We send crews to look at places people shouldn't walk into first: flooded cuttings, smoky yards, unstable slopes. I want our own remote-controlled electric tracked carrier with a camera. It drives in, shows us what is there day and night, and hauls kit on a flat deck. We'd build about 30 a year for our own crews. It's a premium tool: a breakdown in the field costs us more than a better part, but nobody needs showpieces.

It has to pass a 900 mm gate, stand on a 1.9 m trailer bed and stay under 1.8 m high, with the camera looking all round from at least 1.3 m. Keep it under 600 kg ready to work. The deck takes 800 kg, centred no more than 300 mm above it. I need 10 km/h empty and 5 km/h with full load, a 30° bank empty, a 20° ramp loaded, and a 300 mm step empty. One charge should give 20 km or a 6 hour shift, and two people must be able to swap the batteries at the roadside without a hoist. It lives in mud and gets hosed down, so IP66. It tows our small trailers, which have 50 mm ball couplings to ISO 1103. If it dies we must be able to drag it out. It needs a stop button on each side and one with the operator, and it must stop by itself when the radio link drops.

We have a general workshop: machining, sheet metal, welding, some printing, and painting. Around us are the usual suppliers for castings, forgings, mouldings, rubber, gears, heat treatment, plating, electronics and wiring. Use whatever suits.

---

**What the ground and the load ask**

I size for the brief's limits: 600 kg of vehicle plus 800 kg of load, so 1,400 kg or 13.7 kN. A 20° ramp then takes 13.7 × sin 20° = 4.7 kN, and about 0.65 kN more for rolling. The empty vehicle on a 30° bank needs 5.9 × sin 30° = 2.9 kN plus rolling. The track ends must climb a 300 mm step, and the hull must fit between two tracks inside a 900 mm gate.

**A track with its nose in the air**

A track wheel climbs a step easily only if its axle is higher than the edge. With the front wheel on the ground, that means a wheel over 600 mm across, which eats the deck. So I raise the drive sprocket at the front to 340 mm and put a small idler on the ground behind it. The track becomes a triangle with 1,134 mm on the ground between idlers. Bought rubber tracks 180 mm wide, with steel cores, spread the laden weight at about 34 kPa (13.7 kN over 2 × 1,134 × 180 mm).

The tracks run 600 mm apart, centre to centre, and leave a lower hull 400 mm wide. Above them the hull widens to 680 mm for batteries and electrics.

**Two motors that don't fit end to end**

Each motor with brake and resolver is 259 mm long. Two in line across the hull would need 518 mm before any gearbox, and there are 390 mm inside. So they lie lengthwise, side by side, each on an 18:1 bevel-planetary gearbox.

- Torque: 18 N m rated × 18 × 0.93 gives 300 N m at a sprocket, and 42 N m peak gives 700 N m.
- Pull: at 137.5 mm pitch radius, both tracks give 4.4 kN rated and 10.2 kN peak.
- Speed: 4,100 rpm / 18 × 12 teeth × 72 mm is 11.8 km/h.

Track pull must not load the gearing. The hub therefore runs on two 30209 taper roller bearings on a hollow spindle bolted to the hull, and only a splined shaft passes through. Its 26 mm shank sees 16 × 700 / (π × 0.026³), about 200 MPa, against about 430 MPa shear yield for quenched and tempered 42CrMo4; fatigue at the splines isn't worked out yet. A manual free-wheel hub on the end uncouples the track for dragging. A folded channel ties the two gearboxes into one cross beam, so the pull doesn't bend the hull's sides.

**Springs for a camera platform**

Rigid wheels would pass every stone to the camera. Each idler sits on an arm. On each side the road wheels run on a bogie, which has its own trailing arm and polyurethane spring.

An arm's moment passes through a steel sleeve to a 150 mm lever inside the hull, which presses a coil-over damper. I size for the front arm in a laden stop at 0.6 g, harder than the brakes can make it, estimated at 5,200 N m. The sleeve's hexagon, taken as a 46 mm tube with a 25 mm bore, then sees about 300 MPa of shear, so its steel must yield above 520 MPa. The damper sees 5,200 / 0.15 = 35 kN against its 45 kN rating. A 20 mm hexagon bar between left and right sleeves is only the anti-roll spring. Threaded collars trim the ride height.

**Keeping the track on, and getting it off**

A gas spring in each rear arm pushes the idler out and holds about 4.4 kN in the track. It gives way only above 4.4 kN × 0.1375 m = 605 N m, twice rated torque. At peak torque it yields 5 mm and meets a solid stop. To change a track, the crew winds the screw back and lifts out a 42 mm spacer. Acetal skids meet the track's cores before its guide horns can cut the rear arm or the bogie.

**Batteries that two people can carry**

Four cell modules weigh 51 kg before any case, too much for one roadside lift. I split them into two packs of two modules, roughly 35 kg each. Taking them out upward would mean clearing the deck first, so they leave sideways, through a door on each side. A pack stands on a drawer with 300 mm slides that lock, and plugs in as the drawer goes home.

Together they hold 2 × 51.2 V × 58 Ah = 5.9 kWh. Peak shaft power of 17.8 kW is about 370 A at 48 V before losses; the inverters are limited to 200 A each, behind a 400 A fuse.

**A mast that doesn't move**

The height limit leaves room for a fixed mast, so a telescopic one would add slides and seals for nothing. A portal of folded 3 and 4 mm aluminium puts the lenses at 1,450 mm. A slip ring lets the head turn without end. Pan has 3.5 N m × 36/24 = 5.2 N m, and tilt about 9 N m through 48:18. Worm gears hold both without brakes.

**Stopping**

Both side buttons and the operator's remote stop feed a two-channel safety relay, and a lost link opens the same circuit. The inverters brake at 0.3 g, then spring-applied brakes close.

The laden tail should lift from about 0.5 g on the level. On a 20° descent only about 0.14 g of braking is left, or 13.7 × (sin 20° + 0.14) = 6.6 kN at the tracks. Brakes of 32 N m would pull 8.4 kN, so I have them set to 20 N m. That gives 2 × 20 × 18 / 0.1375 = 5.24 kN, which holds 1,400 kg on 22°. In a stop, gear losses and rolling raise it to 5.24 / 0.93 + 0.65 = 6.3 kN: 0.46 g on the level and 0.12 g on that descent. The price is a longer stop if 24 V fails.

The inverters' 0.3 g would be too hard there too. With load on the deck and the nose more than 5° down, the controller allows 1 km/h and stops at 0.05 g, which takes 0.6 s. It can't weigh the load, so it takes the deck as fully laden until the operator enters less on the console; a wrong entry takes this guard away, so a load sensor must check it; that isn't in the model yet. At 1 km/h the vehicle has the energy to lift itself 4 mm; to tip over from 20° its centre of mass would have to rise by an estimated 0.8 m × (1 − cos 7°), about 6 mm. Crews must still reach the edge at a crawl.

**Making 30 a year**

- Hull: laser-cut, folded steel of 3 to 5 mm, with 12 mm doublers at the pivots, welded in a jig and powder coated. Nothing is machined afterwards; turned 7075 bosses carry the pivot bores and bolt on.
- Arms, levers and bogies: milled from 7075 plate. At 30 to 120 of a kind a year, forging dies wouldn't pay.
- Wheels, hubs and pins: turned. Wheels get vulcanised tyres.
- Camera housing: nylon powder prints in two glued parts, since 30 a year doesn't carry a mould.
- Bought: tracks, motors, gearboxes, brakes, free-wheel hubs, dampers, gas springs, bearings, seals, slides, cell modules and electronics, except the controller board.

**Cables, assembly and service**

Each pack and inverter has 50 mm² cable; the common feed has 120 mm². Battery cables leave the battery box through one grommeted 70 mm port, and control leads through a second one above it. Blind threaded bosses keep water from following the lid screws.

Gearboxes and motors go in through the front roof hatch first, then hubs, suspension, tracks, trays, batteries, lids and deck, and the mast last. Doors give access to the packs; two lids under the deck give access to the rest, but only once mast and deck are off, since the mast's feet are bolted down through the deck.

**Check against the brief**

- Gate, 900 mm: met, 795 mm over the guards' bolt heads.
- Trailer bed, 1.9 m: met, 1,700 mm from capped tow ball to front lamps.
- Height, 1.8 m: met, 1,555 mm, and about 1,630 mm with the head tilted.
- Camera: met, 1,450 mm and endless pan, with a day and a thermal camera. Over the antennas and the home sensor, tilt is held to ±30°.
- Mass, 600 kg: to be tested. The design figure is 520 kg, but the pieces add up to nearer 570 kg, so the first one must be weighed.
- Payload, 800 kg: to be tested. The hull should sink about 13 mm.
- Speed: met on the level, 11.8 km/h empty; above 400 kg of load the controller allows 6 km/h, and with any load 1 km/h down slopes of more than 5°. There 5 km/h is missed, and the buyer must say if that will do.
- Bank, 30° empty: the pull is there, about 3.2 kN of 4.4 kN rated; grip is to be tested.
- Ramp, 20° laden: the pull is there for short climbs only. It needs 5.3 kN against 4.4 kN rated, so long ramps must be tested for heat, and need motors rated at 22 N m unless the buyer limits their length. On the way down the brakes give 5.24 kN against the 4.7 kN needed to hold, and a stop makes 6.3 kN against the 6.6 kN at which the tail should lift; stops there must be tested, for pitching and for holding.
- Step, 300 mm: the geometry allows it; to be tested.
- 20 km or 6 hours: to be tested. Six hours allow 990 W on average, of which the 24 V side can take 320 W. Laden, 20 km on the level take 0.65 × 20 / 3.6 = 3.6 kWh before losses and the 24 V side's use, which must be added.
- Battery swap: to be tested with a crew.
- IP66: to be tested, doors first. It doesn't cover wading: the lowest vent is 275 mm up, and the buyer must give a depth.
- Towing, dragging out and stops: provided, with a 50 mm ISO 1103 ball; stops to be tested. The trailers' mass, which no sum here includes, must come from the buyer. Where nobody can walk in to free the hubs, the drag is 6.3 kN, laden on the level.
- Cost: not costed.

There are three weak spots, and all stay open. The brakes' setting has a narrow window: on a laden 20° descent the vehicle may roll away below 18 N m a brake, and its tail should lift above 21 N m. That upper limit rests on an estimate, as does the 27° or so downhill at which the laden vehicle tips while standing, so the setting must be proved on a ramp before release. With less load the same brakes bite harder: if 24 V fails with 400 kg on the deck, they stop the vehicle at about 0.6 g, and its tail may lift and settle again. Those stops, and empty ones down a 30° bank, must be tested before release too. Both spots need brakes that stop softly and then hold harder, which aren't in the model yet. The bogie springs have no damper but their own material; if the picture shakes, their arms need dampers.

design.py (build123d, millimetres) builds the pieces and their assembly, and ends with product, the parts list, where each made piece names the folder of its shop programs. Part 1 of 6:

FILE: design.py
"""X forward, y left, z up; W is a distance from the middle plane."""
import math
from contextlib import contextmanager

from build123d import *


# ---------------------------------------------------------------- standard parts
CLEAR = {3: 3.4, 4: 4.5, 5: 5.5, 6: 6.6, 8: 9, 10: 11, 12: 13.5, 16: 17.5, 20: 22}  # ISO 273, medium
PITCH = {3: 0.5, 4: 0.7, 5: 0.8, 6: 1, 8: 1.25, 10: 1.5, 12: 1.75, 16: 2, 20: 2.5}
CAP_HEAD = {3: (5.5, 2.5), 4: (7, 3), 5: (8.5, 4), 6: (10, 5), 8: (13, 6), 10: (16, 8), 12: (18, 10)}  # across, key
BUTTON_HEAD = {4: (7.6, 2.2, 2.5), 5: (9.5, 2.75, 3), 6: (10.5, 3.3, 4), 8: (14, 4.4, 5)}  # across, high, key
HEXAGON = {4: (7, 2.8, 3.2), 5: (8, 3.5, 4.7), 6: (10, 4, 5.2), 8: (13, 5.3, 6.8), 10: (16, 6.4, 8.4), 12: (18, 7.5, 10.8), 16: (24, 10, 14.8), 20: (30, 12.5, 18)}  # flats, head, nut
SINK = 2.24  # ISO 10642 head, in diameters
PANEL_HOLE, VENT_HOLE = 22.5, 12.4  # IEC 60947-5-1 buttons, and the M22 sockets
PRESS, RING_PRESS = 0.03, 0.01  # on the diameter: bushes, pins and cups; other bearing rings
WHEEL_BEARING = (20, 42, 16)  # 3004-2RS, double row, C0 9.6 kN
IDLER_BEARING = (25, 52, 37)  # sealed double-row taper roller hub unit, C0 50 kN
BORE_CLIP = (55, 2.15, 2, 4.7, 6.7, 7.6)  # DIN 472 52 x 2: groove, its width; the ring's thickness, width, lugs and gap
PAN_BEARING = (25, 37, 7)  # 6805-2RS
TILT_BEARING = (15, 24, 5)  # 6802-2RS
HUB_SEAL, PAN_SEAL = (70, 90, 10), (28, 37, 6)  # DIN 3760
PIVOT_SEAL, ARM_SEAL, BOGIE_SEAL = (66, 9), (60, 7), (37, 6)  # V-rings VA-70, VA-60 and VA-38: their seat, and their width as fitted
HUB_NUT, AXLE_NUT = (45, 65, 10), (40, 58, 9)  # DIN 981 KM9 and KM8
PIVOT_BUSH = (55, 60, 30, 70)  # ISO 3547: bore, outside, length, flange
ARM_BUSH = (45, 50, 16, 58)  # ISO 3547
BOGIE_BUSH = (25, 28, 16.5, 35)  # ISO 3547
EYE_BUSH = (16, 18)  # ISO 3547, plain
TILT_BUSH = (18, 20, 6, 26)  # ISO 3547, polymer
TAPER_BORE = 45  # bore
TAPER_OD = 85  # outside diameter
TAPER_T = 20.75  # width in all, back to back
TAPER_B = 19  # width of the inner ring
TAPER_CW = 16  # width of the outer ring
TAPER_RI = 1.5  # inner ring: corner radius at the back, smallest
TAPER_RO = 1.5  # outer ring: corner radius at the back, smallest
TAPER_ROLLER = 9.4  # roller diameter, middle
TAPER_N = 19  # rollers
TAPER_ANGLE = 14.931  # outer raceway from the axis
TAPER_LEAN = 13.06  # roller axis from the shaft's axis
TAPER_APEX = -129.426  # height where the cones meet
TAPER_S = 143.826  # from there to the roller's middle
HUB_BEARING = (TAPER_BORE, TAPER_OD, TAPER_T)  # 30209

# ---------------------------------------------------------------- track and wheels
TRACK_W, TRACK_WIDTH, TRACK_PITCH, TRACK_LINKS = 300, 180, 72, 46  # rubber track 180 x 72
CORD, CARCASS, TREAD = 10, 20, 38  # steel cords, back and lug tops, from the running face
HORN_IN, HORN_OUT, HORN_HIGH = 14, 30, 22
IDLER_R, ROAD_R, TYRE = 85, 55, 12
REAR_IDLER, FRONT_IDLER, SPROCKET = (-594, TREAD + IDLER_R), (540, TREAD + IDLER_R), (635, 340)
SPROCKET_TEETH, SPROCKET_R, TOOTH_HIGH, SPROCKET_T = 12, 127.5, 18, 12
TRACK_WHEELS = [(REAR_IDLER, IDLER_R), (FRONT_IDLER, IDLER_R), (SPROCKET, SPROCKET_R)]
TOP_RUN = math.atan2(SPROCKET[1] - REAR_IDLER[1], SPROCKET[0] - REAR_IDLER[0]) + math.asin((SPROCKET_R - IDLER_R) / math.dist(SPROCKET, REAR_IDLER))
CARRIER = (0, REAR_IDLER[1] - REAR_IDLER[0] * math.tan(TOP_RUN) + (IDLER_R - ROAD_R) / math.cos(TOP_RUN))
ROAD_Z, BOGIE, BOGIE_SPAN = TREAD + ROAD_R - 0.3, (144, 102), 280  # the loaded tyres sink a little into the track
WHEEL_NOSE, WHEEL_IN, WHEEL_WEB, WHEEL_OUT = 24, 32, 48, 72  # from the track's middle
BEARING_SHOULDER, IDLER_NOSE = WHEEL_NOSE - WHEEL_BEARING[2], IDLER_BEARING[2] / 2
WHEEL_SEAT, SHOULDER_BORE, LEAD_IN = WHEEL_BEARING[1] - RING_PRESS, 36, 0.5
IDLER_SEAT, IDLER_SHOULDER_BORE = IDLER_BEARING[1] - PRESS, 46
IDLER_HOLES = (6, 42, 16)  # count, circle radius, size
CARRIER_FLANGE, CARRIER_BOLT_R, CARRIER_DISH, CARRIER_WAIST = 16, 34, 40, 27
CARRIER_SHOULDER = CARRIER_DISH - WHEEL_BEARING[2]

# ---------------------------------------------------------------- hull
HULL_W, SIDE_T, BELLY_T, THIN_T, ROOF_T, FRAME_T = 200, 5, 4, 3, 4, 4
INSIDE_W = HULL_W - SIDE_T
STERN_X, BOW_X, FLOOR_Z = -740, 765, 130
BOX_REAR, BOX_FRONT, BOX_Z, BOX_W = -722, -247, 360, 340
BOX_MID = (BOX_REAR + BOX_FRONT) / 2
BAND_W, BAND_Z, ROOF_Z = BOX_W, 545, 663
ROOF_TOP = ROOF_Z + ROOF_T
BROW_X, BROW_W, BROW_HIGH, BROW_SLOT = -748, 292, 30, 10  # the roof overhangs the stern wall, and is folded down
LEDGE, STEP_Z = 40, 397  # the lower hull stands out under that wall, and the step over the tow plate further still
BELLY_LINE = [(STERN_X + LEDGE, BOX_Z), (STERN_X, BOX_Z), (STERN_X, 230), (-640, FLOOR_Z), (590, FLOOR_Z), (BOW_X, 265), (BOW_X, ROOF_Z)]
BEND_R = {2: 2.5, 3: 4, 4: 5}  # inside radius for each thickness
FRAME_FRONT, FRAME_W = BOX_FRONT + 43, BOX_W + FRAME_T
OPENING = (BOX_REAR + 16, BOX_FRONT - 17, 374, 646)  # battery opening: x from, to, z from, to
RAIL, RAIL_WALL, RAIL_W, TUBE, TUBE_WALL, CROSS_WALL = 20, 2, BOX_W - 20, 40, 3, 4
GUIDE_Z, GUIDE_X, GUIDE_SCREWS = 425, BOX_FRONT - BOX_MID - THIN_T - RAIL, (40, 170, 300)  # the rails that carry the batteries' slides
DOUBLER = [(230, FLOOR_Z + BELLY_T, 6), (230, 246, 10), (150, 246, 20), (60, 330, 10), (-60, 330, 10), (-150, 250, 10), (-150, FLOOR_Z + BELLY_T, 6)]
DOUBLER_T, CROSS_X, CROSS_WIDE = 12, 135, 60  # the dampers hang from two cross tubes, between which a lever passes
FLOOR_FRAME_X, FLOOR_FRAME_HIGH, FLOOR_FRAME_T = (-140, 140), 44, 6
BEAM_X, HATCH_STEP, HATCH = 250, 257, (420, 500)
HATCH_X = (BEAM_X - HATCH_STEP, BEAM_X + HATCH_STEP)
LID_LAP, LID_SCREW_OUT, LID_T = 27, 19, 3
GASKET_T, GASKET_GAP, GASKET_WIDE, DOOR_GASKET_WIDE = 3, 2, 10, 6  # closed-cell EPDM foam, squeezed by a third
NUT_BOSS_D, NUT_BOSS_COLLAR, NUT_BOSS_L, NUT_BOSS_THREAD = 12, 14, 16, 9.5  # blind M6 weld bosses
LID_Z = ROOF_TOP + GASKET_GAP
LID_SCREWS = [(i / 3 * (HATCH[0] / 2 + LID_SCREW_OUT), j / 3 * (HATCH[1] / 2 + LID_SCREW_OUT)) for i in (-3, -1, 1, 3) for j in (-3, -1, 1, 3) if 3 in (abs(i), abs(j))]
UPRIGHT_W, UPRIGHT_T, TOW_X, TOW_Z, TOW_T, TOW_HIGH = 86, 8, -795, 300, 12, 90
TOW_BOLTS, BALL_AT = 90, (122, 61)  # ISO 1103 flange ball: bolt centres; the ball above and behind them
LUG_W, LUG_T, LUG_X, EAR_X, LUG_Z = 331, 8, -645, 525, 700
GUARD_W, GUARD_NOSE_W, GUARD_T, GUARD_X, GUARD_BOLTS = 391, 355, 4, 795, [(655, 645), (715, 645)]
GUARD_POST, GUARD_POST_D, GUARD_THREAD = GUARD_W - GUARD_T - BAND_W, 25, 19
FOOT, FOOT_SCREWS, GROMMET_HOLE = (52, 38), 28, 14  # lamps, cameras and siren share one foot
FOOT_LAND, FOOT_GASKET_T, FOOT_GROOVE = (36, 22), 2, 1.6  # the land bears on the wall, and the rubber round it is squeezed by a fifth
REAR_LAMPS, REAR_CAMERA, REAR_CAMERA_X = [(-242, 532), (242, 532)], (0, 592), -784
LAMP, LAMP_PIVOT, LAMP_THREAD, REAR_LAMP_X = (80, 50), 36, 10, -755  # across and deep; its pivot screws stand so far from its foot
YOKE_HIGH, YOKE_EAR, YOKE_HOLE = 48, 12, 28
FRONT_LAMPS, FRONT_CAMERA, SIREN = [(-270, 585), (270, 585)], (0, 635), (-298, 645)
CHARGE_SOCKET, STERN_VENT = (-278, 610), (-130, 275)
STOP_BUTTON, START_BUTTON, SERVICE_SOCKET, BAND_VENT = (-148, 582), (-58, 582), (222, 582), (398, 582)
BOX_PORTS, PORT_HOLE = [(0, 480), (0, 612)], 70  # cable ways in the battery box

# ---------------------------------------------------------------- deck and doors
DECK_TOP, DECK_T, DECK_W, DECK_REAR, DECK_FRONT = 685, 6, 385, -740, 775
POST_D, POST_HIGH = 20, DECK_TOP - DECK_T - ROOF_TOP
DECK_SCREWS = [(x, s * w) for s in (-1, 1) for x, w in ((-700, 250), *[(x, BAND_W - 18) for x in (-260, 0, BEAM_X, 450, 720)], (BEAM_X, 158))]
MAST_SCREWS = [(x, s * 190) for s in (-1, 1) for x in (-450, -330)]
MODULE_POST_D, MODULE_POSTS = 25, [(x, s * w) for s in (-1, 1) for x, w in ((-260, 60), (-70, 300), (160, 300), (BEAM_X, 60), (600, 300))]  # M10 for the payload
MAST_SOCKET = (-160, -190)
DOOR_T, DOOR_REAR, DOOR_FRONT, DOOR_HIGH = 5, BOX_REAR - 2, BOX_FRONT + 5, 306
DOOR_Z, DOOR_W = 507, FRAME_W + GASKET_GAP
DOOR_FITTINGS, LATCH_X, LATCH_HOLE = 190, OPENING[0] + 18, 19.2  # hinges and latches stand this far apart
HINGE_X, HINGE_W, HINGE_FIXED, HINGE_MOVING, HINGE_SCREWS = DOOR_FRONT + 8, DOOR_W + 7, 19, -48, 30
NUT_ROOM = 14  # the upper hinge's weld nuts reach into the band; their screws go in on sealant
RIB_X, RIB_L, RIB_STEP = BOX_MID + 2.5, 376, 240  # two ribs keep a door flat on its gasket

# ---------------------------------------------------------------- drive, measured outward from the hull's side
RATIO, MOTOR_W, MOTOR_X = 18, 100, 505
MOTOR_L, MOTOR_D, MOTOR_BOLTS = 185, 170, 142
# Two brakes set to 20 N m give 5.24 kN: they hold the laden vehicle on 22 degrees, and alone stop it at 0.46 g on the level; its tail should lift from 0.5 g
BRAKE_D, BRAKE_L, BRAKE_BOLT_R, BRAKE_BORE = 148, 55, 66, 25
SPIGOT_D, SPINDLE_FLANGE, SPINDLE_BOLT_R, SPINDLE_BORE, SPINDLE_END = 100, 12, 65, 34, 134
INNER_CONE, OUTER_CUP, HUB_START, HUB_END, HUB_R = 46, 100, 32, 145, 55
SPROCKET_FACE = TRACK_W - HULL_W - SPROCKET_T / 2
SPROCKET_BOLT_R, CLUTCH_BOLT_R, CLUTCH_FLANGE, CLUTCH_THREAD = 70, 49, 15, 13
DOWEL, DOWEL_HOLE = (6, 20), 14
DIAMOND = (5.96, 3.6, 2)  # the dowels' heads: over the lands, across the relief, and a land's width
GEARBOX, BRIDGE, BRIDGE_T = (136, 144, 140), (104, 320, 50), 4
BRIDGE_SCREWS, BRIDGE_HOLE, BRIDGE_THREAD = [(i * 32, w) for i in (-1, 1) for w in (50, 140)], 12, 20
SPLINE_MODULE, SPLINE_TEETH, SPLINE_ANGLE, SHANK_D, SPLINE_LEAD = 1.25, 22, 20, 26, 2  # involute spline JIS D 2001, 30 x 22 x 1.25: stub teeth, shifted 0.8 module, sliding fit on the flanks
SPLINE, SPLINE_SOCKET = (29.75, 27, 2.64), (30.38, 27.5, 2.7)  # major and minor diameter; the shaft's tooth, or the hub's space, on the pitch circle
SPLINES = [(-85, -35), (140, 175)]

# ---------------------------------------------------------------- suspension
PIVOT_X, PIVOT_Z, ARM_T, ARM_HEAD_R, ARM_WINDOW = 75, 205, 48, 55, (90, 44)
SLEEVE_FLATS, SLEEVE_BORE, SLEEVE_SCREW_R, SLEEVE_THREAD, HEX_PLAY, HEX_LEAD = 46, 25, 19, 15, 0.1, 1
HEX_CORNER = 3  # the sleeve's hexagons and their seats in arms and levers have round corners, against fatigue
BAR_FLATS, BAR_SOCKET, END_PLAY = 20, 40, 0.5
SLEEVE_END = TRACK_W + ARM_T / 2 - END_PLAY
BAR_PAD = (16, 3)  # rubber, a little squeezed between bar and cap
BAR_END = SLEEVE_END + 2 * END_PLAY - BAR_PAD[1]
BOSS_D, BOSS_NOSE_D, BOSS_IN, BOSS_OUT, BOSS_FLANGE, BOSS_BOLT_R = 76, 80, 165, 263, 18, 48
CAP_T, RING_T, COLLAR_D = 8, 5, PIVOT_SEAL[0]
REAR_ARM = math.dist((-PIVOT_X, PIVOT_Z), REAR_IDLER)
ARM_SLOPE = math.degrees(math.asin((PIVOT_Z - REAR_IDLER[1]) / REAR_ARM))
# The levers' travel. A front sleeve winds up 1.5 degrees at rest and 2.5 at full bump, so its arm goes 1 down and 6.5 up, and stops short of the sprocket
BUMP, DROOP = {"rear": 5, "front": 4}, {"rear": 1, "front": 2.5}
BOGIE_BUMP, BOGIE_DROOP, BOGIE_SWING = 6.5, 2, (-19, 15.5)
LEVER, LEVER_T, LEVER_HUB_R, LEVER_EYE_R, LEVER_RISE, SHOCK_W = 150, 40, 45, 20, 30 - ARM_SLOPE, 142
# Coil-over dampers: between the eyes, upper eye to body and to coil, the coil as fitted, rod, bump rubber, its gap, and the stroke from here; 730 and 1060 N/mm
SHOCK = dict(length=240, root=24, start=44, fitted=140, outer=80, wire=16, turns=3.5, rod=20, buffer=16, gap=9, stroke=(-3, 14))
FRONT_SHOCK = SHOCK | dict(outer=100, wire=20, turns=3, gap=6, stroke=(-7, 11))  # with the collar set for a level hull, a laden stop at rated torque just reaches its rubber
COLLAR_T, ROD_THREAD = 8, 14  # a damper's upper spring seat is a collar on its threaded body; the lower one is part of the foot, which screws onto the rod
COIL_FREE = {"rear": 143.5, "front": 152.5}  # the front arms hold the track's pull too; so the hull sits level, and 800 kg lower it by 13
SHOCK_LOW = (PIVOT_X + LEVER * math.cos(math.radians(LEVER_RISE)), PIVOT_Z + LEVER * math.sin(math.radians(LEVER_RISE)))
SHOCK_TOP = (SHOCK_LOW[0] - SHOCK["length"] * math.sin(math.radians(LEVER_RISE)), SHOCK_LOW[1] + SHOCK["length"] * math.cos(math.radians(LEVER_RISE)))
SHOCK_LUG_T, SHOCK_LUG_R, CHEEK = 15, 20, 12
LUG_ROOM = SHOCK_LUG_T + 1.2  # for the plate as rolled; the lever places the damper sideways
TOP_SHOULDER, LOW_SHOULDER, SHOULDER_THREAD, FORK_PLAY = 30, 50, 18, 0.2  # ISO 7379 screws, 16 with M12
ARM_END, COVER_START, COVER_SPLIT, COVER_T, POCKET_START = 436, 36, 215, 5, 74
RAM_L, RAM_HIGH, RAM_T, RAM_HEAD_R, RAM_PLAY = 227, 50, 30, 34, 0.1
LINER_WEB, LINER_FLANGE, LINER_HIGH, WIPER_T, WIPER_SCREWS, WIPER_THREAD = 6, 3, 15, 2, 76, 8
POCKET_HALF, POCKET_SEAT = RAM_HIGH / 2 + LINER_WEB + RAM_PLAY, RAM_T / 2 + LINER_FLANGE + 2 * RAM_PLAY
RAM_BACK, RAM_OUT = 5, 23  # both ends go with the screw; the arms at full bump take 20 out
RAM_SET, RAM_WEAR = 28, 10  # with the screw wound back RAM_SET the gas spring is free; wound on RAM_WEAR, it takes up 20 of track
SPACER_L, SPACER_FORK = 42, (31, 20)  # without the spacer the idler then comes back 47, for 93 of slack
ABUTMENT = (25, 62, 35)
ABUTMENT_X = POCKET_START + SPACER_L + ABUTMENT[0] / 2
LINER_START = ABUTMENT_X + ABUTMENT[0] / 2 + END_PLAY
# The gas spring stands between screw and ram, and holds 4.4 kN in the track: the ram yields only beyond 610 N m, more than a laden turn takes
GAS_TUBE, GAS_ROD, GAS_GLAND, GAS_PISTON, GAS_STUD, GAS_SUNK = (32, 108), 20, 20, (26, 6), 7, 4
SCREW_FLATS, SCREW_HEAD, SCREW_L, TOMMY_HOLE, TOMMY_Z, HEAD_ROOM = 36, 16, 55, (8, 9), -6, 2.9
SCREW_X = REAR_ARM - RAM_L - GAS_TUBE[1] - RAM_BACK - SCREW_HEAD
SERVICE_SCREWS, COVER_SCREWS = ([(x, s * 39) for x in row for s in (-1, 1)] for row in ((60, 200), (235, 325, 412)))
COVER_THREAD = 14
ARM_SKID, ARM_SKID_X, ARM_SKID_STEP, ARM_SKID_SINK, ARM_SKID_THREAD = (360, 28), 280, 105, 11, 9.5  # it stands 6 more than the horns are high
FRONT_TIP, FRONT_EYE_R = (FRONT_IDLER[0] - PIVOT_X, FRONT_IDLER[1] - PIVOT_Z), 32
BUFFER, BUFFER_THREAD = (40, 15, 10), 12  # across, high, stud; two under each front arm end its bogie's swing, and leave it 6 degrees either way at full bump
BUFFER_PAD, ARCH, ARCH_R = (60, 224), (205, -25.3), 280  # the one on the arm's head, by radius and angle; the other at the crown of the arch
TRAIL_HUB, TRAIL_W, TRAIL_WEB, TRAIL_HUB_R, TRAIL_BOSS_R = (380, 165), HULL_W + 3, 21, 37, 22  # each bogie trails on an arm of its own
TRAIL_L = math.dist(TRAIL_HUB, BOGIE)
TRAIL_SLOPE = math.degrees(math.asin((TRAIL_HUB[1] - BOGIE[1]) / TRAIL_L))
TRAIL_TAIL, STOP_PIN, STOP_ANGLE = (50, 13), 20, 55  # the tail, long and radius, meets a pin on the hull at full droop
# A polyurethane spring, 250 N/mm, stands on each bogie arm, low behind the front arm: outside, bore, free and fitted length
BLOCK_SPRING, SPRING_X, SPRING_W, SPRING_Z = (40, 13.5, 100, 92.5), 185, 229, 126
SEAT_Z, SEAT_WIDE, SEAT_T, SEAT_BEAD = SPRING_Z + BLOCK_SPRING[3], 56, 15, 6
GUIDE_D, GUIDE_THREAD, GUIDE_RELIEF, GUIDE_HEAD, GUIDE_HEAD_T, GUIDE_KEY = 13, (16, 1.5), 2.65, 24, 9, (8, 5)
SPIGOT_SCREW, SPIGOT_THREAD = 8, 14
GUIDE_L = SEAT_T + BLOCK_SPRING[3] - SPIGOT_SCREW - round((TRAIL_HUB[0] - SPRING_X) * math.sin(math.radians(BOGIE_BUMP)), 1)  # its tip meets the spigot at full bump
TRAIL_RELIEF, TRAIL_HUB_LONG, TRAIL_BLOCK_R = (6, 39), 10, 78  # room for the inner seal behind the hub; the block under the spring ends short of the road wheel
TRAIL_TUBE, TRAIL_MID, SLEEVE_COLLAR, SLEEVE_FILLET = (45, 25), TRAIL_W + (TRAIL_RELIEF[0] + ARM_T) / 2, 5, 1.5
AXLE_SLEEVE = (ARM_T - TRAIL_RELIEF[0]) / 2 + 2.5 + 0.2 + SLEEVE_COLLAR  # past the bush's flange and its play
BOGIE_WEB, BOGIE_HUB_R, BOGIE_BOSS_R, SKID, SKID_SCREWS, SKID_SINK, SKID_THREAD = 20, 26, 24, (220, 14), 130, 3, 11
BOGIE_SCOOP = (42, 1, 20)  # room for the buffer: ahead of the rear axle, above it, radius
BOGIE_AXLES = [(s * BOGIE_SPAN / 2, ROAD_Z - BOGIE[1]) for s in (-1, 1)]
BOGIE_BELLY, BOGIE_FACE = ROAD_Z - BOGIE[1] - BOGIE_HUB_R, ARM_T / 2 + 1.5 + 0.2  # the second is past the bush's flange and its play
PIN_HEAD, PIN_RELIEF, PIN_PRESS, THRUST_WASHER = 6, 4.15, 0.06, 8
# Pins: shank, thread, head's diameter, its seat, the shoulder, the end
AXLE_PIN = (WHEEL_BEARING[0], 16, 29, -WHEEL_WEB, WHEEL_WEB - 1.5, 73)
IDLER_PIN = (IDLER_BEARING[0], 20, 34, -WHEEL_WEB, WHEEL_WEB - 1.5, 78)
CARRIER_PIN = (WHEEL_BEARING[0], 16, 27, HULL_W - TRACK_W + PIN_HEAD + 1, CARRIER_DISH + 2 * BEARING_SHOULDER - 1.5, 81)
BOGIE_PIN = (BOGIE_BUSH[0], 20, 32, TRAIL_W - TRACK_W + PIN_HEAD, BOGIE_FACE, 59)

# ---------------------------------------------------------------- batteries and electrics
SLIDE, SLIDE_W, SLIDE_TRAVEL, SLIDE_SCREWS = (19, 53, 300), 20, 300, (70, 140, 210, 280)
DRAWER_X, DRAWER_Z, DRAWER_T, DRAWER_HIGH, DRAWER_LIP = GUIDE_X - GASKET_GAP - SLIDE[0], OPENING[2] + 4, 3, 84, (8, 20)
PACK, PACK_T, PACK_END_T, PACK_W, PACK_LAP = (378, 259, 248), 2, 8, 45, 2
PACK_Z = DRAWER_Z + DRAWER_T
PEG, PEGS = (16, 14), [(0, 30), (0, 185)]  # set the wrong way round, a pack stands on them, and can't pass the door frame
STRAP_X, STRAP = 138, (25, 1.5)
PLUG_Z, PLUG_SCREWS, PLUG_GAP, SOCKET_POST_T = 99, [(-42, -14), (42, 14)], 2, 8
PLUG_POLES, CHARGE_PINS, SOCKET = 32, 15, (64, 56)  # the poles stand one above the other, in line with the gap between the modules
SHROUD = (56, 28, 20)  # the plug's insulating back, which reaches through the pack's end into that gap
MODULE, MODULE_X, MANAGER = (170, 240, 200), 101, (176, 130, 44)
MODULE_SHIM = PACK[1] - 2 * PACK_END_T - MODULE[1]
MODULE_SCREWS = [(s * MODULE_X, z) for s in (-1, 1) for z in (35, 165)]
GRIP_SCREWS, PACK_LID_THREAD, HANDLE_SCREWS = 140, 13, 120
PACK_LID_X = (-170, -GRIP_SCREWS / 2, GRIP_SCREWS / 2, 170)
POWER_TRAY, POWER_T, POWER_Z = (305, 710, 240), 6, BAND_Z + THIN_T
TRAY_STUDS = [(x, s * 222) for x in (325, 680) for s in (-1, 1)]
CONTROL_TRAY, CONTROL_T, MOUNT_W, MOUNT_HIGH = (-205, 195, 182), 4, 168, 20
CONTROL_Z = BAND_Z + GASKET_GAP + MOUNT_HIGH
BAR_SIZE = (30, 220)
BAR_X, BAR_POSTS, BAR_LUGS, BAR_T, INSULATOR_HIGH = (322, 420), 190, (-60, -20, 20, 60), 8, 20
# Flanged units: where each stands, its plan and height, its screw size, and its screw holes.
INVERTER = dict(at=[(595, -132), (595, 132)], size=(200, 130, 70), screw=6, holes=[(i * 90, j * 55) for i in (-1, 1) for j in (-1, 1)])
HEAT_SINK = dict(at=INVERTER["at"], size=(200, 100, 40), screw=5, holes=[(i * 70, j * 35) for i in (-1, 1) for j in (-1, 1)])  # under the tray
FAN, FAN_X = (92, 25), -50
FUSE = dict(at=[(510, 0)], size=(130, 36, 40), screw=6, holes=[(-57, 0), (57, 0)])
BRANCH_FUSE = dict(at=[(545, 42)], size=(80, 24, 26), screw=6, holes=[(-33, 0), (33, 0)])
CONTACTOR = dict(at=[(645, 0)], size=(90, 62, 62), screw=6, holes=[(-38, 0), (38, 0)])
COMPUTER = dict(at=[(-110, 95)], size=(170, 110, 55), screw=4, holes=[(i * 78, j * 40) for i in (-1, 1) for j in (-1, 1)])
SAFETY_RELAY = dict(at=[(-110, -10)], size=(120, 45, 60), screw=4, holes=[(-53, 0), (53, 0)])
RECEIVER = dict(at=[(5, 8)], size=(90, 60, 30), screw=4, holes=[(-38, 0), (38, 0)])
SWITCH = dict(at=[(-101, -105)], size=(150, 70, 30), screw=4, holes=[(-68, 0), (68, 0)])
CONVERTER = dict(at=[(90, 100)], size=(200, 100, 41), screw=4, holes=[(i * 93, j * 35) for i in (-1, 1) for j in (-1, 1)])
INERTIAL = dict(at=[(95, 5)], size=(64, 36, 18), screw=4, holes=[(-25, 0), (25, 0)])
CONTROL_UNITS = {"Computer": COMPUTER, "Safety relay": SAFETY_RELAY, "Stop receiver": RECEIVER, "Network switch": SWITCH, "Converter": CONVERTER, "Inertial sensor": INERTIAL}
BOARD, BOARD_AT, BOARD_T, BOARD_CORNER, BOARD_POST = (160, 110), (95, -92), 1.6, 3, 10
BOARD_HOLES = [(i * (BOARD[0] / 2 - 5), j * (BOARD[1] / 2 - 5)) for i in (-1, 0, 1) for j in (-1, 1)]
BOARD_PLUGS = {"mast": (-70, -30), "switch": (-70, -15), "batteries": (-70, 0), "rear lamps": (-70, 15), "relay feed": (-68, 33), "computer": (-45, 44), "inertial": (-20, 44),
               "supply": (30, 44), "relay return": (52, 45), "siren": (70, -37.5), "front lamps": (70, -24), "brakes": (70, -9), "right inverter": (70, 7),
               "contactor": (70, 21.5), "left inverter": (70, 36), "fans": (30, -47)}

# ---------------------------------------------------------------- mast and camera
MAST_TOP, MAST_T, MAST_LEAN, MAST_TOP_W, MAST_HEAD_T, MAST_FOOT_T = 1255, 3, 10, 130, 4, 4
MAST_REAR, MAST_FRONT_TOP, MAST_FRONT_LOW, LEG_L, LEG_FLANGE = -503, -297, -272, 552, 35
LEG_SLOT_X, LEG_SLOT_RISE, LEG_SLOT_HIGH, LEG_SLOTS = (-455, -345), 120, 66, (-180, -292, -404)
LEG_BOLTS = [(x, v) for x in (-476, -304) for v in (-455, -528)]
APRON_Z, RADIO_X, RADIO_Z, RADIO = 1000, -591, 1059, (250, 245, 75)
BRACKET_W, BRACKET_HIGH, BRACKET_Z = 58, 110, 1090
BRACKET_BOLTS = [(s * 80, BRACKET_Z + k * 38) for s in (-1, 1) for k in (-1, 1)]
RADIO_SCREWS = [(s * 30, BRACKET_Z + k * 38) for s in (-1, 1) for k in (-1, 1)]
MAST_BOX = dict(at=[(-400, -156)], size=(176, 70, 48), screw=4, holes=[(-80, 0), (80, 0)])  # inside the right leg
ANTENNA_W, ANTENNA_L = 88, 202
PAN_X, PEDESTAL_HIGH, PEDESTAL_R, NECK_D, TILT_Z = -391, 73, 50, 48, 1410
POST_TOP, POST_BORE, SENSOR_Z, SENSOR_CABLE_Y = TILT_Z - MAST_TOP + 22, 14, 50, 99
PAN_TURN, PAN_SEAT_Z = -80, PEDESTAL_HIGH - PAN_SEAL[2] - 1 - PAN_BEARING[2]  # the drive lies so, under the mast's head
PEDESTAL_SCREWS = [(38 * math.cos(math.radians(a + PAN_TURN)), 38 * math.sin(math.radians(a + PAN_TURN))) for a in (60, 180, 300)]
PAN_GEARS, TILT_GEARS = (1.5, 36, 24), (1, 48, 18)  # module, wheel, pinion
PAN_CENTRES, TILT_CENTRES = (m * (a + b) / 2 for m, a, b in (PAN_GEARS, TILT_GEARS))
GEAR_FACE, PINION_FACE, PINION_HUB, GEAR_BACKLASH = 8, 6, 8, 0.1
PAN_GEAR = dict(module=PAN_GEARS[0], count=PAN_GEARS[1], face=GEAR_FACE, hub_d=42, hub_l=15, bore=PAN_BEARING[0], screw=6, nose=(28.5, 5.5))
PAN_PINION = dict(module=PAN_GEARS[0], count=PAN_GEARS[2], face=PINION_FACE, hub_d=18, hub_l=PINION_HUB, bore=8, screw=4)
TILT_GEAR = dict(module=TILT_GEARS[0], count=TILT_GEARS[1], face=GEAR_FACE, hub_d=28, hub_l=10, bore=TILT_BEARING[0], screw=5, nose=(17.8, 1), journal=(TILT_BUSH[0] - 0.12, 7))
TILT_PINION = dict(module=TILT_GEARS[0], count=TILT_GEARS[2], face=PINION_FACE, hub_d=15, hub_l=PINION_HUB, bore=8, screw=4)
PEDESTAL_THREAD, POST_FLATS, POST_FLAT = 11, (SENSOR_Z, -13), 12  # flats for the home sensor and the gear's set screw
PAN_SPACER, MOTOR_PLATE_T = 25, 3
PAN_PLATE_Z = -MAST_HEAD_T - PAN_SPACER
WORM_SCREWS = [(x, y) for x in (13, -35) for y in (-15, 15)]  # 58 x 40 worm gear motor
SLIP_SCREWS, ROTOR_SPIGOT = [(0, -17), (0, 17)], 10
PAN_CASE, PAN_CASE_AT, PAN_CASE_WALL, PAN_CASE_EAR = (168, 144, 88), (-20, -13), 4, 14
PAN_CASE_SCREWS = [(PAN_CASE_AT[0] + i * 55, PAN_CASE_AT[1] + j * (PAN_CASE[1] / 2 + 6)) for i in (-1, 1) for j in (-1, 1)]
PAN_CASE_PORTS = [(0, 0), (-84, -30)]  # for the cables to slip ring and motor
HEAD, HEAD_LOW, HEAD_WALL, HEAD_SHIFT = (260, 244, 145), -30, 4, -6
HEAD_TOP = HEAD_LOW + HEAD[2]
HEAD_LID_Z, HEAD_PAD = HEAD_TOP + GASKET_GAP, 10  # the lid stops on four pads
HEAD_SPLIT, HEAD_LAP = 30, 4  # two prints, glued and painted over
PRINT_GAP = 0.4  # filled with epoxy; the tilt shaft holds its bearings in line while it sets
HEAD_PANEL = (84, 128, 2)  # the raised middle of the back, between the two cameras' bays
TUNNEL_R, TUNNEL_W, CHEEK_W, TILT_GEAR_W, KEY_HOLE = 34, 25, 32, 51, 25
TILT_PLATE_W, TILT_BRACKET, MOTOR_PILOT = TILT_GEAR_W + 1.2, (-88, 26), 13  # past the bush's flange and its play
SHAFT_BORE, SHAFT_BORE_END, SHAFT_INLET, SHAFT_FLATS = 9, 6, 8, ((0, 18), (CHEEK_W + 6, 10))
TILT_UP, TILT_DOWN, TILT_POSE = 60, 45, 4
HEAD_SCREWS = [(HEAD_SHIFT + i * 116, j * 108) for i in (-1, 1) for j in (-1, 1)]
TILT_FOOT_SCREWS, TILT_FOOT_HOLE, FOOT_WASHER = [(-78, 101), (16, 101)], 6, (4.3, 12, 1.6)  # the holes are wide: the bush places the bracket, and the screws take only its torque
HEAD_SWITCH = dict(at=[(-70, -96)], size=(76, 34, 20), screw=4, holes=[(-31, 0), (31, 0)])
EYES, EYE_Z, WINDOW_D, BREATHERS = [(65, -68), (78, 68)], 40, 56, [(-88, 10), (88, 10)]  # lenses and windows
HOOD_W, HOOD_T, HOOD_GAP, HOOD_HALF, HOOD_SKIRT = 140, 2, 10, 176, 84

LOW = (Align.CENTER, Align.CENTER, Align.MIN)
HIGH = (Align.CENTER, Align.CENTER, Align.MAX)


# ================================================================ sketches and features that pieces share
def outline(*corners):
    """A polygon. A third number on a corner rounds it (plus) or chamfers it (minus)."""
    with BuildSketch() as shape:
        with BuildLine():
            Polyline(*[c[:2] for c in corners], close=True)
        make_face()
        for x, y, size in (c for c in corners if len(c) > 2):
            corner = shape.vertices().sort_by_distance((x, y, 0))[0]
            if size > 0:
                fillet(corner, size)
            else:
                chamfer(corner, -size)
    return shape.sketch


def mirrored(*half):
    """The corners of an outline that is symmetric about its x axis."""
    return [*half, *[(c[0], -c[1], *c[2:]) for c in half[::-1]]]


def folded(line, t):
    """Section of a bent sheet: line is one face, and the metal lies to its left."""
    points = [Vector(*p) for p in line]
    ways = [(b - a).normalized() for a, b in zip(points, points[1:])]
    lefts = [Vector(-w.Y, w.X) for w in ways]
    near, far = [line[0]], [tuple(points[0] + lefts[0] * t)[:2]]
    for p, way, a, b in zip(points[1:], ways[1:], lefts, lefts[1:]):
        inside = p + (a + b) * (t / (1 + a.dot(b)))
        radii = (BEND_R[t] + t, BEND_R[t]) if a.dot(way) > 0 else (BEND_R[t], BEND_R[t] + t)
        near.append((p.X, p.Y, radii[0]))
        far.append((inside.X, inside.Y, radii[1]))
    return outline(*near, line[-1], tuple(points[-1] + lefts[-1] * t)[:2], *far[::-1])


def flange(start, end, t, angle, length):
    """A flange bent down from an edge of a web whose top face is z = 0; the web lies left of the edge."""
    edge = Vector(*end) - Vector(*start)
    r, turn = BEND_R[t], math.radians(angle)
    with BuildPart() as lip:
        with BuildSketch(Plane(origin=start, x_dir=Vector(edge.Y, -edge.X), z_dir=-edge)):
            with BuildLine():
                outer = CenterArc((0, -r - t), r + t, 90, -angle)
                inner = CenterArc((0, -r - t), r, 90, -angle)
                leg = Vector(math.cos(turn), -math.sin(turn)) * length
                Polyline(outer @ 1, outer @ 1 + leg, inner @ 1 + leg, inner @ 1)
                Line(outer @ 0, inner @ 0)
            make_face()
        extrude(amount=-edge.length)
    return lip.part


def tangents(wheels):
    """For circles taken anticlockwise: the direction of the outward normal on each straight between them."""
    return [math.atan2(b[1] - a[1], b[0] - a[0]) - math.acos((ra - rb) / math.dist(a, b)) for (a, ra), (b, rb) in zip(wheels, wheels[1:] + wheels[:1])]


def around(centre, radius, angle):
    return centre[0] + radius * math.cos(angle), centre[1] + radius * math.sin(angle)


def wrapped(wheels, offset=0):
    """The outline that a band takes round circles; a negative radius presses on it from outside."""
    normals = tangents(wheels)
    with BuildSketch() as band:
        with BuildLine():
            for k, (centre, r) in enumerate(wheels):
                after, next_r = wheels[(k + 1) % len(wheels)]
                wrap = (normals[k] - normals[k - 1]) % math.tau - (r < 0) * math.tau
                ThreePointArc(*[around(centre, r + offset, normals[k] - wrap * share) for share in (1, 0.5, 0)])
                Line(around(centre, r + offset, normals[k]), around(after, next_r + offset, normals[k]))
        make_face()
    return band.sketch


def teeth(module, count, angle, major, minor, thick):
    """Involute teeth, one of them on +x; thick is measured on the pitch circle."""
    pitch_r, tip, root = module * count / 2, major / 2, minor / 2
    base = pitch_r * math.cos(math.radians(angle))

    def involute(r):
        pressure = math.acos(min(base / r, 1))
        return math.tan(pressure) - pressure

    def flank(r, centre, side):
        return around((0, 0), r, centre + side * (thick / (2 * pitch_r) + involute(pitch_r) - involute(r)))

    start = max(base, root + 0.2 * module)
    edges = []
    for k in range(count):
        centre, after = math.tau * k / count, math.tau * (k + 1) / count
        for side in (-1, 1):
            edges.append(Edge.make_line(flank(root, centre, side), flank(start, centre, side)))
            edges.append(Edge.make_three_point_arc(*[flank(r, centre, side) for r in (start, (start + tip) / 2, tip)]))
        edges.append(Edge.make_three_point_arc(flank(tip, centre, -1), around((0, 0), tip, centre), flank(tip, centre, 1)))
        edges.append(Edge.make_three_point_arc(flank(root, centre, 1), around((0, 0), root, (centre + after) / 2), flank(root, after, -1)))
    with BuildSketch() as wheel:
        add(Face(Wire.combine(edges)[0]))
    return wheel.sketch


def gear_teeth(module, count):
    return teeth(module, count, 20, module * (count + 2), module * (count - 2.5), math.pi * module / 2 - GEAR_BACKLASH)


def spline_teeth(size):
    return Rot(0, 0, 180 / SPLINE_TEETH) * teeth(SPLINE_MODULE, SPLINE_TEETH, SPLINE_ANGLE, *size)


def circle_of(radius, count, start=0):
    return [around((0, 0), radius, math.radians(start + 360 * k / count)) for k in range(count)]


def at(origin, z=(0, 0, 1), x=None):
    """A place: its origin, the way of its z axis and, if it matters, of its x axis."""
    return Location(Plane(origin=origin, z_dir=z, x_dir=x or ((0, 1, 0) if abs(Vector(z).normalized().X) > 0.9 else (1, 0, 0))))


def tapped(d, depth, pitch=None):
    """A blind thread, down from the current locations, with its pilot hole three pitches deeper."""
    pitch = pitch or PITCH[d]
    Cylinder(d / 2, depth, align=HIGH, mode=Mode.SUBTRACT)
    Cylinder(round(d - pitch + 0.01, 1) / 2, depth + 3 * pitch, align=HIGH, mode=Mode.SUBTRACT)


def foot_holes(spots):
    """Two screw holes and a cable hole for each lamp, camera or siren."""
    with BuildSketch() as holes:
        with Locations(*spots):
            Circle(GROMMET_HOLE / 2)
            with GridLocations(FOOT_SCREWS, 0, 2, 1):
                Circle(CLEAR[5] / 2)
    return holes.sketch


def unit_screws(unit):
    return [(x + u, y + v) for x, y in unit["at"] for u, v in unit["holes"]]


# ================================================================ hull, a weldment
def boss_bolts():
    return circle_of(BOSS_BOLT_R, 6, 30)


def running_gear_holes():
    """For the pivot bosses, the carrier roller and the spring's seat, through side plate and doubler."""
    with BuildSketch() as holes:
        with Locations((-PIVOT_X, PIVOT_Z), (PIVOT_X, PIVOT_Z)):
            Circle(BOSS_D / 2 + 0.2)
            with Locations(*boss_bolts()):
                Circle(CLEAR[10] / 2)
        with Locations(CARRIER):
            with PolarLocations(CARRIER_BOLT_R, 4):
                Circle(CLEAR[8] / 2)
        with Locations((SPRING_X, SEAT_Z + SEAT_T / 2)):
            Rectangle(SEAT_WIDE + 0.4, SEAT_T + 0.4)
    return holes.sketch


def stop_pin_spot():
    droop = math.radians(TRAIL_SLOPE + BOGIE_DROOP)
    return around(around(TRAIL_HUB, TRAIL_TAIL[0], droop), TRAIL_TAIL[1] + STOP_PIN / 2, droop + math.radians(STOP_ANGLE))


def make_side_plate():
    corner = BEND_R[BELLY_T] + BELLY_T
    with BuildPart() as plate:
        with BuildSketch():
            add(outline(*[(*p, corner) for p in BELLY_LINE[1:-1]], (BOW_X, BAND_Z), (BOX_FRONT, BAND_Z), (BOX_FRONT, BOX_Z, BEND_R[THIN_T] + THIN_T)))
            add(running_gear_holes(), mode=Mode.SUBTRACT)
            with Locations(TRAIL_HUB):
                Circle(TRAIL_TUBE[0] / 2 + 0.2, mode=Mode.SUBTRACT)
            with Locations(stop_pin_spot()):
                Circle(STOP_PIN / 2 + 0.2, mode=Mode.SUBTRACT)
            with Locations(SPROCKET):
                Circle(SPIGOT_D / 2 + 0.2, mode=Mode.SUBTRACT)
                with PolarLocations(SPINDLE_BOLT_R, 6):
                    Circle(CLEAR[10] / 2, mode=Mode.SUBTRACT)
        extrude(amount=SIDE_T)
    return plate.part


def make_pivot_doubler():
    """With the tie and the floor frames it takes the bosses' bending, 2250 N m in a laden stop, and that of the spring's seat off the side plate."""
    with BuildPart() as plate:
        with BuildSketch():
            add(outline(*DOUBLER))
            add(running_gear_holes(), mode=Mode.SUBTRACT)
        extrude(amount=DOUBLER_T)
    return plate.part


def make_floor_frame():
    half = INSIDE_W - DOUBLER_T
    with BuildPart() as frame:
        with BuildSketch():  # its lower corners clear the doublers' welds
            add(outline((-half, 0, -6), (half, 0, -6), (half, FLOOR_FRAME_HIGH), (-half, FLOOR_FRAME_HIGH)))
        extrude(amount=FLOOR_FRAME_T)
    return frame.part


def make_belly_plate():
    with BuildPart() as belly:
        extrude(Plane.XZ * folded(BELLY_LINE, BELLY_T), amount=INSIDE_W, both=True)
        with BuildSketch(Plane.YZ.offset(BOW_X)):  # the bow widens to close the sponsons
            with Locations((0, BAND_Z)):
                Rectangle(2 * BAND_W, ROOF_Z - BAND_Z, align=(Align.CENTER, Align.MIN))
        extrude(amount=-BELLY_T)
        extrude(Plane.YZ.offset(BOW_X) * foot_holes([*FRONT_LAMPS, FRONT_CAMERA, SIREN]), amount=BELLY_T, both=True, mode=Mode.SUBTRACT)
        with Locations(at((STERN_X, *STERN_VENT), (-1, 0, 0))):
            Hole(VENT_HOLE / 2, BELLY_T)
    return belly.part


def make_battery_box():
    with BuildPart() as box:
        extrude(Plane.XZ * folded([(BOX_REAR, ROOF_Z), (BOX_REAR, BOX_Z), (BOX_FRONT, BOX_Z), (BOX_FRONT, ROOF_Z)], THIN_T), amount=BOX_W, both=True)
        with BuildSketch(Plane.YZ.offset(BOX_REAR)):
            add(foot_holes([REAR_CAMERA]))
            with Locations(*REAR_LAMPS):
                Circle(VENT_HOLE / 2)
            with Locations(CHARGE_SOCKET):
                Circle(PANEL_HOLE / 2)
        extrude(amount=THIN_T, mode=Mode.SUBTRACT)
        with BuildSketch(Plane.YZ.offset(BOX_FRONT)):
            with Locations(*BOX_PORTS):
                Circle(PORT_HOLE / 2)
        extrude(amount=-THIN_T, mode=Mode.SUBTRACT)
    return box.part


def opening(grow):
    """The battery opening, grown all round."""
    x0, x1, z0, z1 = OPENING
    return outline(*[(x, z, 6 + grow) for x, z in ((x0 - grow, z0 - grow), (x1 + grow, z0 - grow), (x1 + grow, z1 + grow), (x0 - grow, z1 + grow))])


def hinge_screws(offset):
    return [(HINGE_X + offset, DOOR_Z + (i * DOOR_FITTINGS + j * HINGE_SCREWS) / 2) for i in (-1, 1) for j in (-1, 1)]


def make_door_frame():
    with BuildPart() as frame:
        with BuildSketch():  # the front corner is cut back for the track at full bump
            add(outline((BOX_REAR, BOX_Z, 7), (BOX_FRONT, BOX_Z), (FRAME_FRONT, BOX_Z + 25, 7), (FRAME_FRONT, ROOF_TOP, 7), (BOX_REAR, ROOF_TOP)))
            add(opening(0), mode=Mode.SUBTRACT)
            with Locations(*hinge_screws(HINGE_FIXED)):
                Circle(CLEAR[5] / 2, mode=Mode.SUBTRACT)
        extrude(amount=FRAME_T)
    return frame.part


def sponson(side, panel_holes, vents=()):
    with BuildPart() as shelf:
        with BuildSketch(Plane.YZ.offset(BOX_FRONT)):
            add(folded([(side * INSIDE_W, BAND_Z), (side * BAND_W, BAND_Z), (side * BAND_W, ROOF_Z)][::side], THIN_T))
        extrude(amount=BOW_X - BELLY_T - BOX_FRONT)
        for spots, d in ((panel_holes, PANEL_HOLE), (vents, VENT_HOLE), (hinge_screws(HINGE_FIXED)[2:], NUT_ROOM)):
            for x, z in spots:
                with Locations(at((x, side * BAND_W, z), (0, side, 0))):
                    Hole(d / 2, THIN_T)
    return shelf.part


def make_right_sponson():
    return sponson(-1, [STOP_BUTTON, START_BUTTON, SERVICE_SOCKET], [BAND_VENT])


def make_left_sponson():
    return sponson(1, [STOP_BUTTON])


def make_roof():
    bend = BEND_R[ROOF_T] + ROOF_T
    with BuildPart() as roof:
        with BuildSketch():
            add(outline(*mirrored((BROW_X + bend, BROW_W), (BROW_X + bend + 4, BROW_W), (BOX_REAR, BAND_W), (BOW_X, BAND_W))))
            with Locations(*[(x, 0) for x in HATCH_X]):
                RectangleRounded(*HATCH, 12, mode=Mode.SUBTRACT)
                with Locations(*LID_SCREWS):
                    Circle(NUT_BOSS_D / 2 + 0.2, mode=Mode.SUBTRACT)
        extrude(amount=ROOF_T)
        add(Pos(0, 0, ROOF_T) * flange((BROW_X + bend, BROW_W), (BROW_X + bend, -BROW_W), ROOF_T, 90, BROW_HIGH - bend))
    return roof.part

def make_thread_boss():
    """Blind, so that no water follows the screw; a lid stops on its collar."""
    r, collar, end = NUT_BOSS_D / 2, NUT_BOSS_COLLAR / 2, GASKET_GAP - NUT_BOSS_L
    with BuildPart() as boss:
        with BuildSketch(Plane.XZ):
            add(outline((0, end), (r, end, -0.5), (r, 0), (collar, 0), (collar, GASKET_GAP), (0, GASKET_GAP)))
        revolve(axis=Axis.Z)
        with Locations((0, 0, GASKET_GAP)):
            tapped(6, NUT_BOSS_THREAD)
    return boss.part


def square_tube(size, wall, wide=None):
    with BuildSketch() as section:
        RectangleRounded(wide or size, size, 2 * wall)
        RectangleRounded((wide or size) - 2 * wall, size - 2 * wall, wall, mode=Mode.SUBTRACT)
    return section.sketch


def make_cross_tube():
    with BuildPart() as tube:
        extrude(Plane.XZ * square_tube(TUBE, CROSS_WALL, CROSS_WIDE), amount=INSIDE_W, both=True)
        with Locations((0, -MOUNT_W, TUBE / 2), (0, MOUNT_W, TUBE / 2)):
            Hole(NUT_BOSS_D / 2 + 0.25, CROSS_WALL)
        with Locations(at((0, 0, -TUBE / 2), (0, 0, -1))):
            Hole(2.5, CROSS_WALL)  # vent
    return tube.part


def vented_tube(half):
    with BuildPart() as tube:
        extrude(Plane.XZ * square_tube(TUBE, TUBE_WALL), amount=half, both=True)
        with Locations(at((0, 0, -TUBE / 2), (0, 0, -1))):
            Hole(2.5, TUBE_WALL)
    return tube.part


def make_roof_beam():
    return vented_tube(BAND_W - THIN_T)


def make_pivot_tie():
    return vented_tube(INSIDE_W - DOUBLER_T)


def make_battery_rail():
    with BuildPart() as rail:
        extrude(Plane.XZ * square_tube(RAIL, RAIL_WALL), amount=RAIL_W, both=True)
    return rail.part


def guide_bosses():
    return [at((-RAIL / 2, s * w, 0), (-1, 0, 0)) for w in GUIDE_SCREWS for s in (-1, 1)]


def make_slide_rail():
    with BuildPart() as rail:
        add(make_battery_rail())
        with Locations(*guide_bosses()):
            Hole(NUT_BOSS_D / 2 + 0.25, RAIL_WALL + 1)
    return rail.part


def make_socket_post():
    floor = BOX_Z + THIN_T - PACK_Z
    with BuildPart() as post:
        with BuildSketch():
            add(outline((-65, floor), (65, floor), (65, 150, 20), (15, ROOF_Z - RAIL - PACK_Z), (-15, ROOF_Z - RAIL - PACK_Z), (-65, 150, 20)))
            with Locations(*[(s * x, PLUG_Z + z) for x, z in PLUG_SCREWS for s in (-1, 1)]):
                Circle(2.5, mode=Mode.SUBTRACT)  # M5
        extrude(amount=SOCKET_POST_T)
    return post.part


def make_rear_upright():
    """The roof rests on it, and its brow drops into the slot."""
    brow, slot = ROOF_TOP - BROW_HIGH, BROW_X + BROW_SLOT
    with BuildPart() as upright:
        with BuildSketch():
            add(outline((STERN_X, 236), (STERN_X, BOX_Z + 6, 3), (BOX_REAR, BOX_Z + 14, 3), (BOX_REAR, ROOF_Z), (slot, ROOF_Z), (slot, brow), (BROW_X, brow), (BROW_X, ROOF_Z),
                        (-775, ROOF_Z, 8), (TOW_X, 630, 20), (TOW_X, 236, 12)))
        extrude(amount=UPRIGHT_T)
    return upright.part


def make_tow_plate():
    with BuildPart() as plate:
        with BuildSketch():
            Rectangle(2 * UPRIGHT_W, TOW_HIGH)
            with GridLocations(TOW_BOLTS, 0, 2, 1):
                Circle(CLEAR[16] / 2, mode=Mode.SUBTRACT)
        extrude(amount=TOW_T)
    return plate.part


def make_stern_step():
    """It roofs the tow plate, between the uprights."""
    face = TOW_X + THIN_T
    with BuildPart() as step:
        extrude(Plane.XZ * folded([(BOX_REAR, STEP_Z), (face, STEP_Z), (face, TOW_Z + TOW_HIGH / 2)], THIN_T), amount=UPRIGHT_W, both=True)
    return step.part


def make_lamp_yoke():
    """It holds a rear lamp off the wall, z = 0; two screws clamp the lamp between its ears, at any tilt."""
    half, pivot = LAMP[0] / 2 + THIN_T, BOX_REAR - REAR_LAMP_X + LAMP_PIVOT
    tip = pivot + YOKE_EAR
    with BuildPart() as yoke:
        extrude(Plane.XZ * folded([(-half, tip), (-half, 0), (half, 0), (half, tip)], THIN_T), amount=YOKE_HIGH / 2, both=True)
        with BuildSketch(Plane.YZ):
            add(outline((-YOKE_HIGH / 2, 0), (YOKE_HIGH / 2, 0), (YOKE_HIGH / 2, 28), (YOKE_EAR, tip, 10), (-YOKE_EAR, tip, 10), (-YOKE_HIGH / 2, 28)))
            with Locations((0, pivot)):
                Circle(CLEAR[6] / 2, mode=Mode.SUBTRACT)
        extrude(amount=half, both=True, mode=Mode.INTERSECT)
        Hole(YOKE_HOLE / 2)
    return yoke.part


def make_lifting_lug():
    with BuildPart() as lug:
        with BuildSketch():
            add(outline((-70, 0), (55, 0), (22, 52, 14), (-20, 52, 14)))
            with Locations((0, LUG_Z - ROOF_TOP)):
                Circle(CLEAR[10] / 2, mode=Mode.SUBTRACT)
        extrude(amount=LUG_T)
    return lug.part


def make_shock_lug():
    """It spreads to the cross tube's two walls."""
    top, r, middle, half = BAND_Z - TUBE - SHOCK_TOP[1], SHOCK_LUG_R, CROSS_X - SHOCK_TOP[0], CROSS_WIDE / 2 - 2
    with BuildPart() as lug:
        with BuildSketch():
            add(outline((middle - half, top), (-r, -r, r - 1), (r, -r, r - 1), (middle + half, top)))
            Circle(EYE_BUSH[1] / 2, mode=Mode.SUBTRACT)
        extrude(amount=SHOCK_LUG_T)
    return lug.part


def make_bogie_axle():
    """A tube across the hull. A nut, M40 x 1.5, clamps two sleeves on each end, and a bogie's arm swings on those."""
    r, bore, seat, shoulder, nut = TRAIL_TUBE[0] / 2, TRAIL_TUBE[1] / 2, AXLE_NUT[0] / 2 - 0.02, TRAIL_MID - AXLE_SLEEVE, TRAIL_MID + AXLE_SLEEVE
    end = nut + AXLE_NUT[2] + 2.3
    half = [(r, shoulder), (seat, shoulder), (seat, nut - 3.5), (seat - 1.2, nut - 3.5), (seat - 1.2, nut - 0.35), (seat, nut - 0.35), (seat, end, -1.2), (bore, end)]
    with BuildPart() as axle:
        revolve(Plane.XZ * outline(*mirrored(*half)), axis=Axis.Z)
    return axle.part


def make_axle_sleeve(stock=0):
    """Stainless, hardened and ground; it is the journal of one bush, and its collar takes the thrust and carries the seal. stock: what stays for the wheel."""
    bore, journal, collar, face = AXLE_NUT[0] / 2 - stock, ARM_BUSH[0] / 2 - 0.02 + stock, ARM_SEAL[0] / 2, SLEEVE_COLLAR + stock
    with BuildPart() as sleeve:
        with BuildSketch(Plane.XZ):
            add(outline((bore, 0, -0.5), (collar, 0, -0.5), (collar, face), (journal, face, SLEEVE_FILLET - stock), (journal, AXLE_SLEEVE, -0.8), (bore, AXLE_SLEEVE)))
        revolve(axis=Axis.Z)
    return sleeve.part


def make_spring_seat():
    """Its tongue passes through side plate and doubler, and is welded on both sides; y points outward from the spring's axis."""
    half, root = SEAT_WIDE / 2, INSIDE_W - DOUBLER_T - SEAT_BEAD - SPRING_W
    with BuildPart() as seat:
        with BuildSketch():
            add(outline((-half, root), (half, root), (half, half, half - 2), (-half, half, half - 2)))
        extrude(amount=SEAT_T)
        Hole(GUIDE_THREAD[0] / 2)  # M16 x 1.5
    return seat.part


def make_stop_pin():
    with BuildPart() as pin:
        Cylinder(STOP_PIN / 2, TRAIL_W + TRAIL_WEB - INSIDE_W, align=LOW)
    return pin.part


def roof_post(across, screw):
    with BuildPart() as post:
        Cylinder(across / 2, POST_HIGH, align=LOW)
        chamfer(post.edges().filter_by(GeomType.CIRCLE).sort_by(Axis.Z)[-1], 0.5)
        Hole(screw / 2)
    return post.part


def make_deck_post():
    return roof_post(POST_D, 8)


def make_module_post():
    """It carries the deck, and a module is bolted down into it."""
    return roof_post(MODULE_POST_D, 10)


def make_guard_post():
    with BuildPart() as post:
        Cylinder(GUARD_POST_D / 2, GUARD_POST, align=LOW)
        chamfer(post.edges().filter_by(GeomType.CIRCLE).sort_by(Axis.Z)[-1], 0.5)
        with Locations((0, 0, GUARD_POST)):
            tapped(10, GUARD_THREAD)
    return post.part


# ================================================================ deck, lids, doors and guards
def make_deck():
    with BuildPart() as deck:
        with BuildSketch():
            add(outline(*mirrored((DECK_REAR, 295, 20), (-320, DECK_W, 200), (DECK_FRONT, DECK_W, 35), (DECK_FRONT, 175, 12), (700, 150, 20))))
            for s in (-1, 1):
                with Locations((515, s * 182)):
                    RectangleRounded(72, 240, 25, mode=Mode.SUBTRACT)
                with Locations((MAST_SOCKET[0], s * MAST_SOCKET[1])):
                    RectangleRounded(90, 210, 25, mode=Mode.SUBTRACT)
                with Locations((-490, s * 80)):
                    RectangleRounded(130, 84, 25, mode=Mode.SUBTRACT)
                add(outline((-15, s * 195, 14), (118, s * 195, 14), (118, s * 345, 14)), mode=Mode.SUBTRACT)
            with Locations((85, 0)):
                RectangleRounded(170, 180, 55, mode=Mode.SUBTRACT)
            with Locations(*MAST_SCREWS):
                Circle(CLEAR[8] / 2, mode=Mode.SUBTRACT)
            with Locations(*MODULE_POSTS):
                Circle(CLEAR[12] / 2, mode=Mode.SUBTRACT)
        extrude(amount=DECK_T)
        with Locations(*[(x, y, DECK_T) for x, y in DECK_SCREWS]):
            CounterSinkHole(CLEAR[8] / 2, SINK * 4, counter_sink_angle=90)
    return deck.part


def lid_plan(*sockets):
    with BuildSketch() as plan:
        RectangleRounded(HATCH[0] + 2 * LID_LAP, HATCH[1] + 2 * LID_LAP, 12)
        with Locations(*LID_SCREWS):
            Circle(CLEAR[6] / 2 + 0.2, mode=Mode.SUBTRACT)
        for socket in sockets:
            with Locations(socket):
                Circle(PANEL_HOLE / 2, mode=Mode.SUBTRACT)
    return plan.sketch


def make_front_lid():
    with BuildPart() as lid:
        extrude(lid_plan(), amount=LID_T)
    return lid.part


def make_rear_lid():
    with BuildPart() as lid:
        extrude(lid_plan((MAST_SOCKET[0] - HATCH_X[0], MAST_SOCKET[1])), amount=LID_T)
    return lid.part


def make_lid_gasket():
    with BuildPart() as gasket:
        with BuildSketch():
            offset(RectangleRounded(*HATCH, 12), GASKET_WIDE)
            RectangleRounded(*HATCH, 12, mode=Mode.SUBTRACT)
        extrude(amount=GASKET_T)
    return gasket.part


def make_door():
    half = DOOR_HIGH / 2
    with BuildPart() as door:
        with BuildSketch():
            add(outline(*mirrored((DOOR_REAR - 16, 40, 20), (DOOR_REAR, 62, 20), (DOOR_REAR, half, 35), (DOOR_FRONT, half, 30))))
            with Locations((LATCH_X, -DOOR_FITTINGS / 2), (LATCH_X, DOOR_FITTINGS / 2)):
                Circle(LATCH_HOLE / 2, mode=Mode.SUBTRACT)
            with Locations(*[(x, z - DOOR_Z) for x, z in hinge_screws(HINGE_MOVING)]):
                Circle(CLEAR[5] / 2, mode=Mode.SUBTRACT)
        extrude(amount=DOOR_T)
    return door.part


def make_door_rib():
    with BuildPart() as rib:
        extrude(Plane.YZ * square_tube(RAIL, RAIL_WALL), amount=RIB_L / 2, both=True)
    return rib.part


def make_door_gasket():
    with BuildPart() as gasket:
        with BuildSketch():
            add(opening(1 + DOOR_GASKET_WIDE))
            add(opening(1), mode=Mode.SUBTRACT)
        extrude(amount=GASKET_T)
    return gasket.part
